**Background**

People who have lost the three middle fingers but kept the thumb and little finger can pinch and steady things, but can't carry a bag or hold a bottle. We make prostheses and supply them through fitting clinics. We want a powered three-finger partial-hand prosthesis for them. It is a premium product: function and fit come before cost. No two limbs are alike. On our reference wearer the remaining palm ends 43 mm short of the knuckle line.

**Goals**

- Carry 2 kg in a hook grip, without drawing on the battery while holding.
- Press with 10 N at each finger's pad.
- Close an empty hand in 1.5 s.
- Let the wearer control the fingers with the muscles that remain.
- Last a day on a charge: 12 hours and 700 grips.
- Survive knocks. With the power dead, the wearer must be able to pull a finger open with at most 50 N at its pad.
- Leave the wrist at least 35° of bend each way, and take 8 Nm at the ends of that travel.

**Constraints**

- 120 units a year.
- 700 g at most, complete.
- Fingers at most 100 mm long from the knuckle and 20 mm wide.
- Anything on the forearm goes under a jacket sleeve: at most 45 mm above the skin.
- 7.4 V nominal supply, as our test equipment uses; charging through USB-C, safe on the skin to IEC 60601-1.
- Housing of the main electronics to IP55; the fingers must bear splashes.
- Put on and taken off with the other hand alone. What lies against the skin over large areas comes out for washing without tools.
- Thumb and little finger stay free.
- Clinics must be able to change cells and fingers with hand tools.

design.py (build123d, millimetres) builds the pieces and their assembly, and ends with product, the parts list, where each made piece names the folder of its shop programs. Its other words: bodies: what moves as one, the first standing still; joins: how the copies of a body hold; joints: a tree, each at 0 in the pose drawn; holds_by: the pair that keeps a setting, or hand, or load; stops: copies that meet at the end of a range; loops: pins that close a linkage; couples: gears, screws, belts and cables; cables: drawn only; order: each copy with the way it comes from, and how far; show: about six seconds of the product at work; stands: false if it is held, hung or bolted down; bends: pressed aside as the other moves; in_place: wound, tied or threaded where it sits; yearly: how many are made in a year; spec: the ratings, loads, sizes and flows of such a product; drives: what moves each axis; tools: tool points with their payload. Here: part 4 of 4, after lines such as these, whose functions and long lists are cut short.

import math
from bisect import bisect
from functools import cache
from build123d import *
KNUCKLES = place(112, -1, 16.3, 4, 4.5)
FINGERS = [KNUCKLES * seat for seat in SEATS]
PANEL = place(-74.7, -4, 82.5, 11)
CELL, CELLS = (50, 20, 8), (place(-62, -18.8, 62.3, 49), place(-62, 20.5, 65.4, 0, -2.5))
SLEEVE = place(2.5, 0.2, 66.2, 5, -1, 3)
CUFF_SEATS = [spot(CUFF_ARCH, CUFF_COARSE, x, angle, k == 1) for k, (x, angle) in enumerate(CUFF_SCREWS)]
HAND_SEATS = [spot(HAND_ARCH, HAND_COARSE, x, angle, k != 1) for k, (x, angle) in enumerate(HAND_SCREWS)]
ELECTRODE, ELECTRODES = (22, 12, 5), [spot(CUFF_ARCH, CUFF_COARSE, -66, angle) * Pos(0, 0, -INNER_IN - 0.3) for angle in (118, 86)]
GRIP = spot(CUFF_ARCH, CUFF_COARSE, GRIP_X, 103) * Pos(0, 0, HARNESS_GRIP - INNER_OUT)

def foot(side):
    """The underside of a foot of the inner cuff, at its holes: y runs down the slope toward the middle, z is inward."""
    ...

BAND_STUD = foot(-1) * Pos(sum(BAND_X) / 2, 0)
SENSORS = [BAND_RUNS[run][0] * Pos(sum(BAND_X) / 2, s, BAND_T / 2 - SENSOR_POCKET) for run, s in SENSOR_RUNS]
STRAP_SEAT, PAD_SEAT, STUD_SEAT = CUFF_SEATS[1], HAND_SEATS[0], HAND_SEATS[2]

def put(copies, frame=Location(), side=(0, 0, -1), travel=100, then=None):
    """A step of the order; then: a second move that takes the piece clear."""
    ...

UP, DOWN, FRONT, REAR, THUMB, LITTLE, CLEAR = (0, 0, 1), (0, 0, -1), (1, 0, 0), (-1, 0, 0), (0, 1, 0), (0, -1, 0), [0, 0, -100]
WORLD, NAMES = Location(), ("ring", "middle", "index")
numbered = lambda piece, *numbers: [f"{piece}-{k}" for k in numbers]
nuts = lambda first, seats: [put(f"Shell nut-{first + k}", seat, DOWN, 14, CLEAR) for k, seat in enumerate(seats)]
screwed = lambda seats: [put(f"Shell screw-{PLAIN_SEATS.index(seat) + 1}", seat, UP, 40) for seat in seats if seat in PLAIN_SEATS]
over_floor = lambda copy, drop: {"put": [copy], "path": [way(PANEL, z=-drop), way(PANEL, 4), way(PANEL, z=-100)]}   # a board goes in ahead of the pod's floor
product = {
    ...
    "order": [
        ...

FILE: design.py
        {"group": "panel board", "steps": [{"put": ["Panel board-1"]}, put("USB socket-1", PANEL, UP, 15), put("Display-1", PANEL, UP, 15)]},
        {"group": "band", "steps": [{"put": ["Sensor band-1"]}, *[put(f"{piece}-{k}", place_, UP, 6, [40, 0, 0]) for k, place_ in enumerate(SENSORS, 1) for piece in ("Sensor board", "Sensor window")]]},
        {"group": "inner cuff", "steps": [{"put": ["Inner cuff-1"]}, put("Band insert-1", BAND_STUD, DOWN, 20), *nuts(1, CUFF_SEATS), *[put(f"Electrode-{k}", place_, DOWN, 8, CLEAR) for k, place_ in enumerate(ELECTRODES, 1)],
                                          put("Cuff liner-1", WORLD, DOWN, 9, [-130, 0, 0]), put("Cuff seal-1", WORLD, UP, 50), put("@band"), put(numbered("Long screw", 3, 4), foot(1), DOWN, 30), put("Band stud-1", BAND_STUD, DOWN, 30),
                                          {"put": ["Lead potting-1"], "in_place": "poured"}]},
        {"put": ["Cuff shell-1"]}, put("Pivot insert-1", side=LITTLE, travel=30), put("Pivot insert-2", side=THUMB, travel=30),
        put("Panel gasket-1", PANEL, UP, 20), put("@panel", PANEL, UP, 20), put(numbered("Panel screw", 1, 2), PANEL, UP, 20),
        over_floor("@panel board", 9), put(numbered("Short screw", 1, 2), PANEL), over_floor("Main board-1", 2), put(numbered("Long screw", 1, 2), PANEL),
        put("Cell-1", CELLS[0], DOWN, 14, CLEAR), put("Cell-2", CELLS[1]), put("Harness pad-1", GRIP), put("Ribbed sleeve-1", SLEEVE, FRONT, 30),
        {"put": ["Harness potting-1"], "in_place": "poured"}, put("Strap ring-1", STRAP_SEAT, DOWN, 4, CLEAR),   # a dab of grease keeps the ring in its seat
        # The leads of band and electrodes are plugged in while the inner cuff lies beside the shell; their slack then folds under the main board.
        put("@inner cuff"), *screwed(CUFF_SEATS),
        # The harness and the fingers are plugged in while the hand shell is still open.
        put("@hand shell", SLEEVE, UP, 14, [100, 0, 0]), put("@socket"), *screwed(HAND_SEATS), put("Palm stud-1", STUD_SEAT, UP, 30), put("Palm plate-1", KNUCKLES), *[put(numbered("Tie screw", 2 * n - 1, 2 * n), f, DOWN, 40) for n, f in enumerate(FINGERS, 1)],
        *[step for link, side, numbers in (("Near link-1", LITTLE, (1, 3)), ("Far link-1", THUMB, (2, 4))) for step in (put(link, side=side, travel=60), put(numbered("Pivot screw", *numbers), side=side, travel=60))],
        {"put": ["Palm strap-1"], "in_place": "wound"},   # bent round under the palm by hand
        {"put": ["Forearm strap-1"], "in_place": "threaded"}, put("Strap screw-1", STRAP_SEAT, UP, 40), put("Pad screw-1", PAD_SEAT, UP, 40)],
    "show": [{"move": dict(zip(("wrist at cuff", "wrist at hand", *[f"{name} knuckle" for name in NAMES]), pose)), "seconds": 1}
             for pose in ((-12, 0, 0, 0, 0), (-12, 0, 85, 85, 85), (-12, 0, 85, 85, 0), (-12, 12, 85, 0, 0), (-6, 18, 45, 45, 45), (0, 0, 0, 0, 0))],
    "stands": False,
    "spec": {"grams": 700, "volts": 7.4, "ip": 55},
}
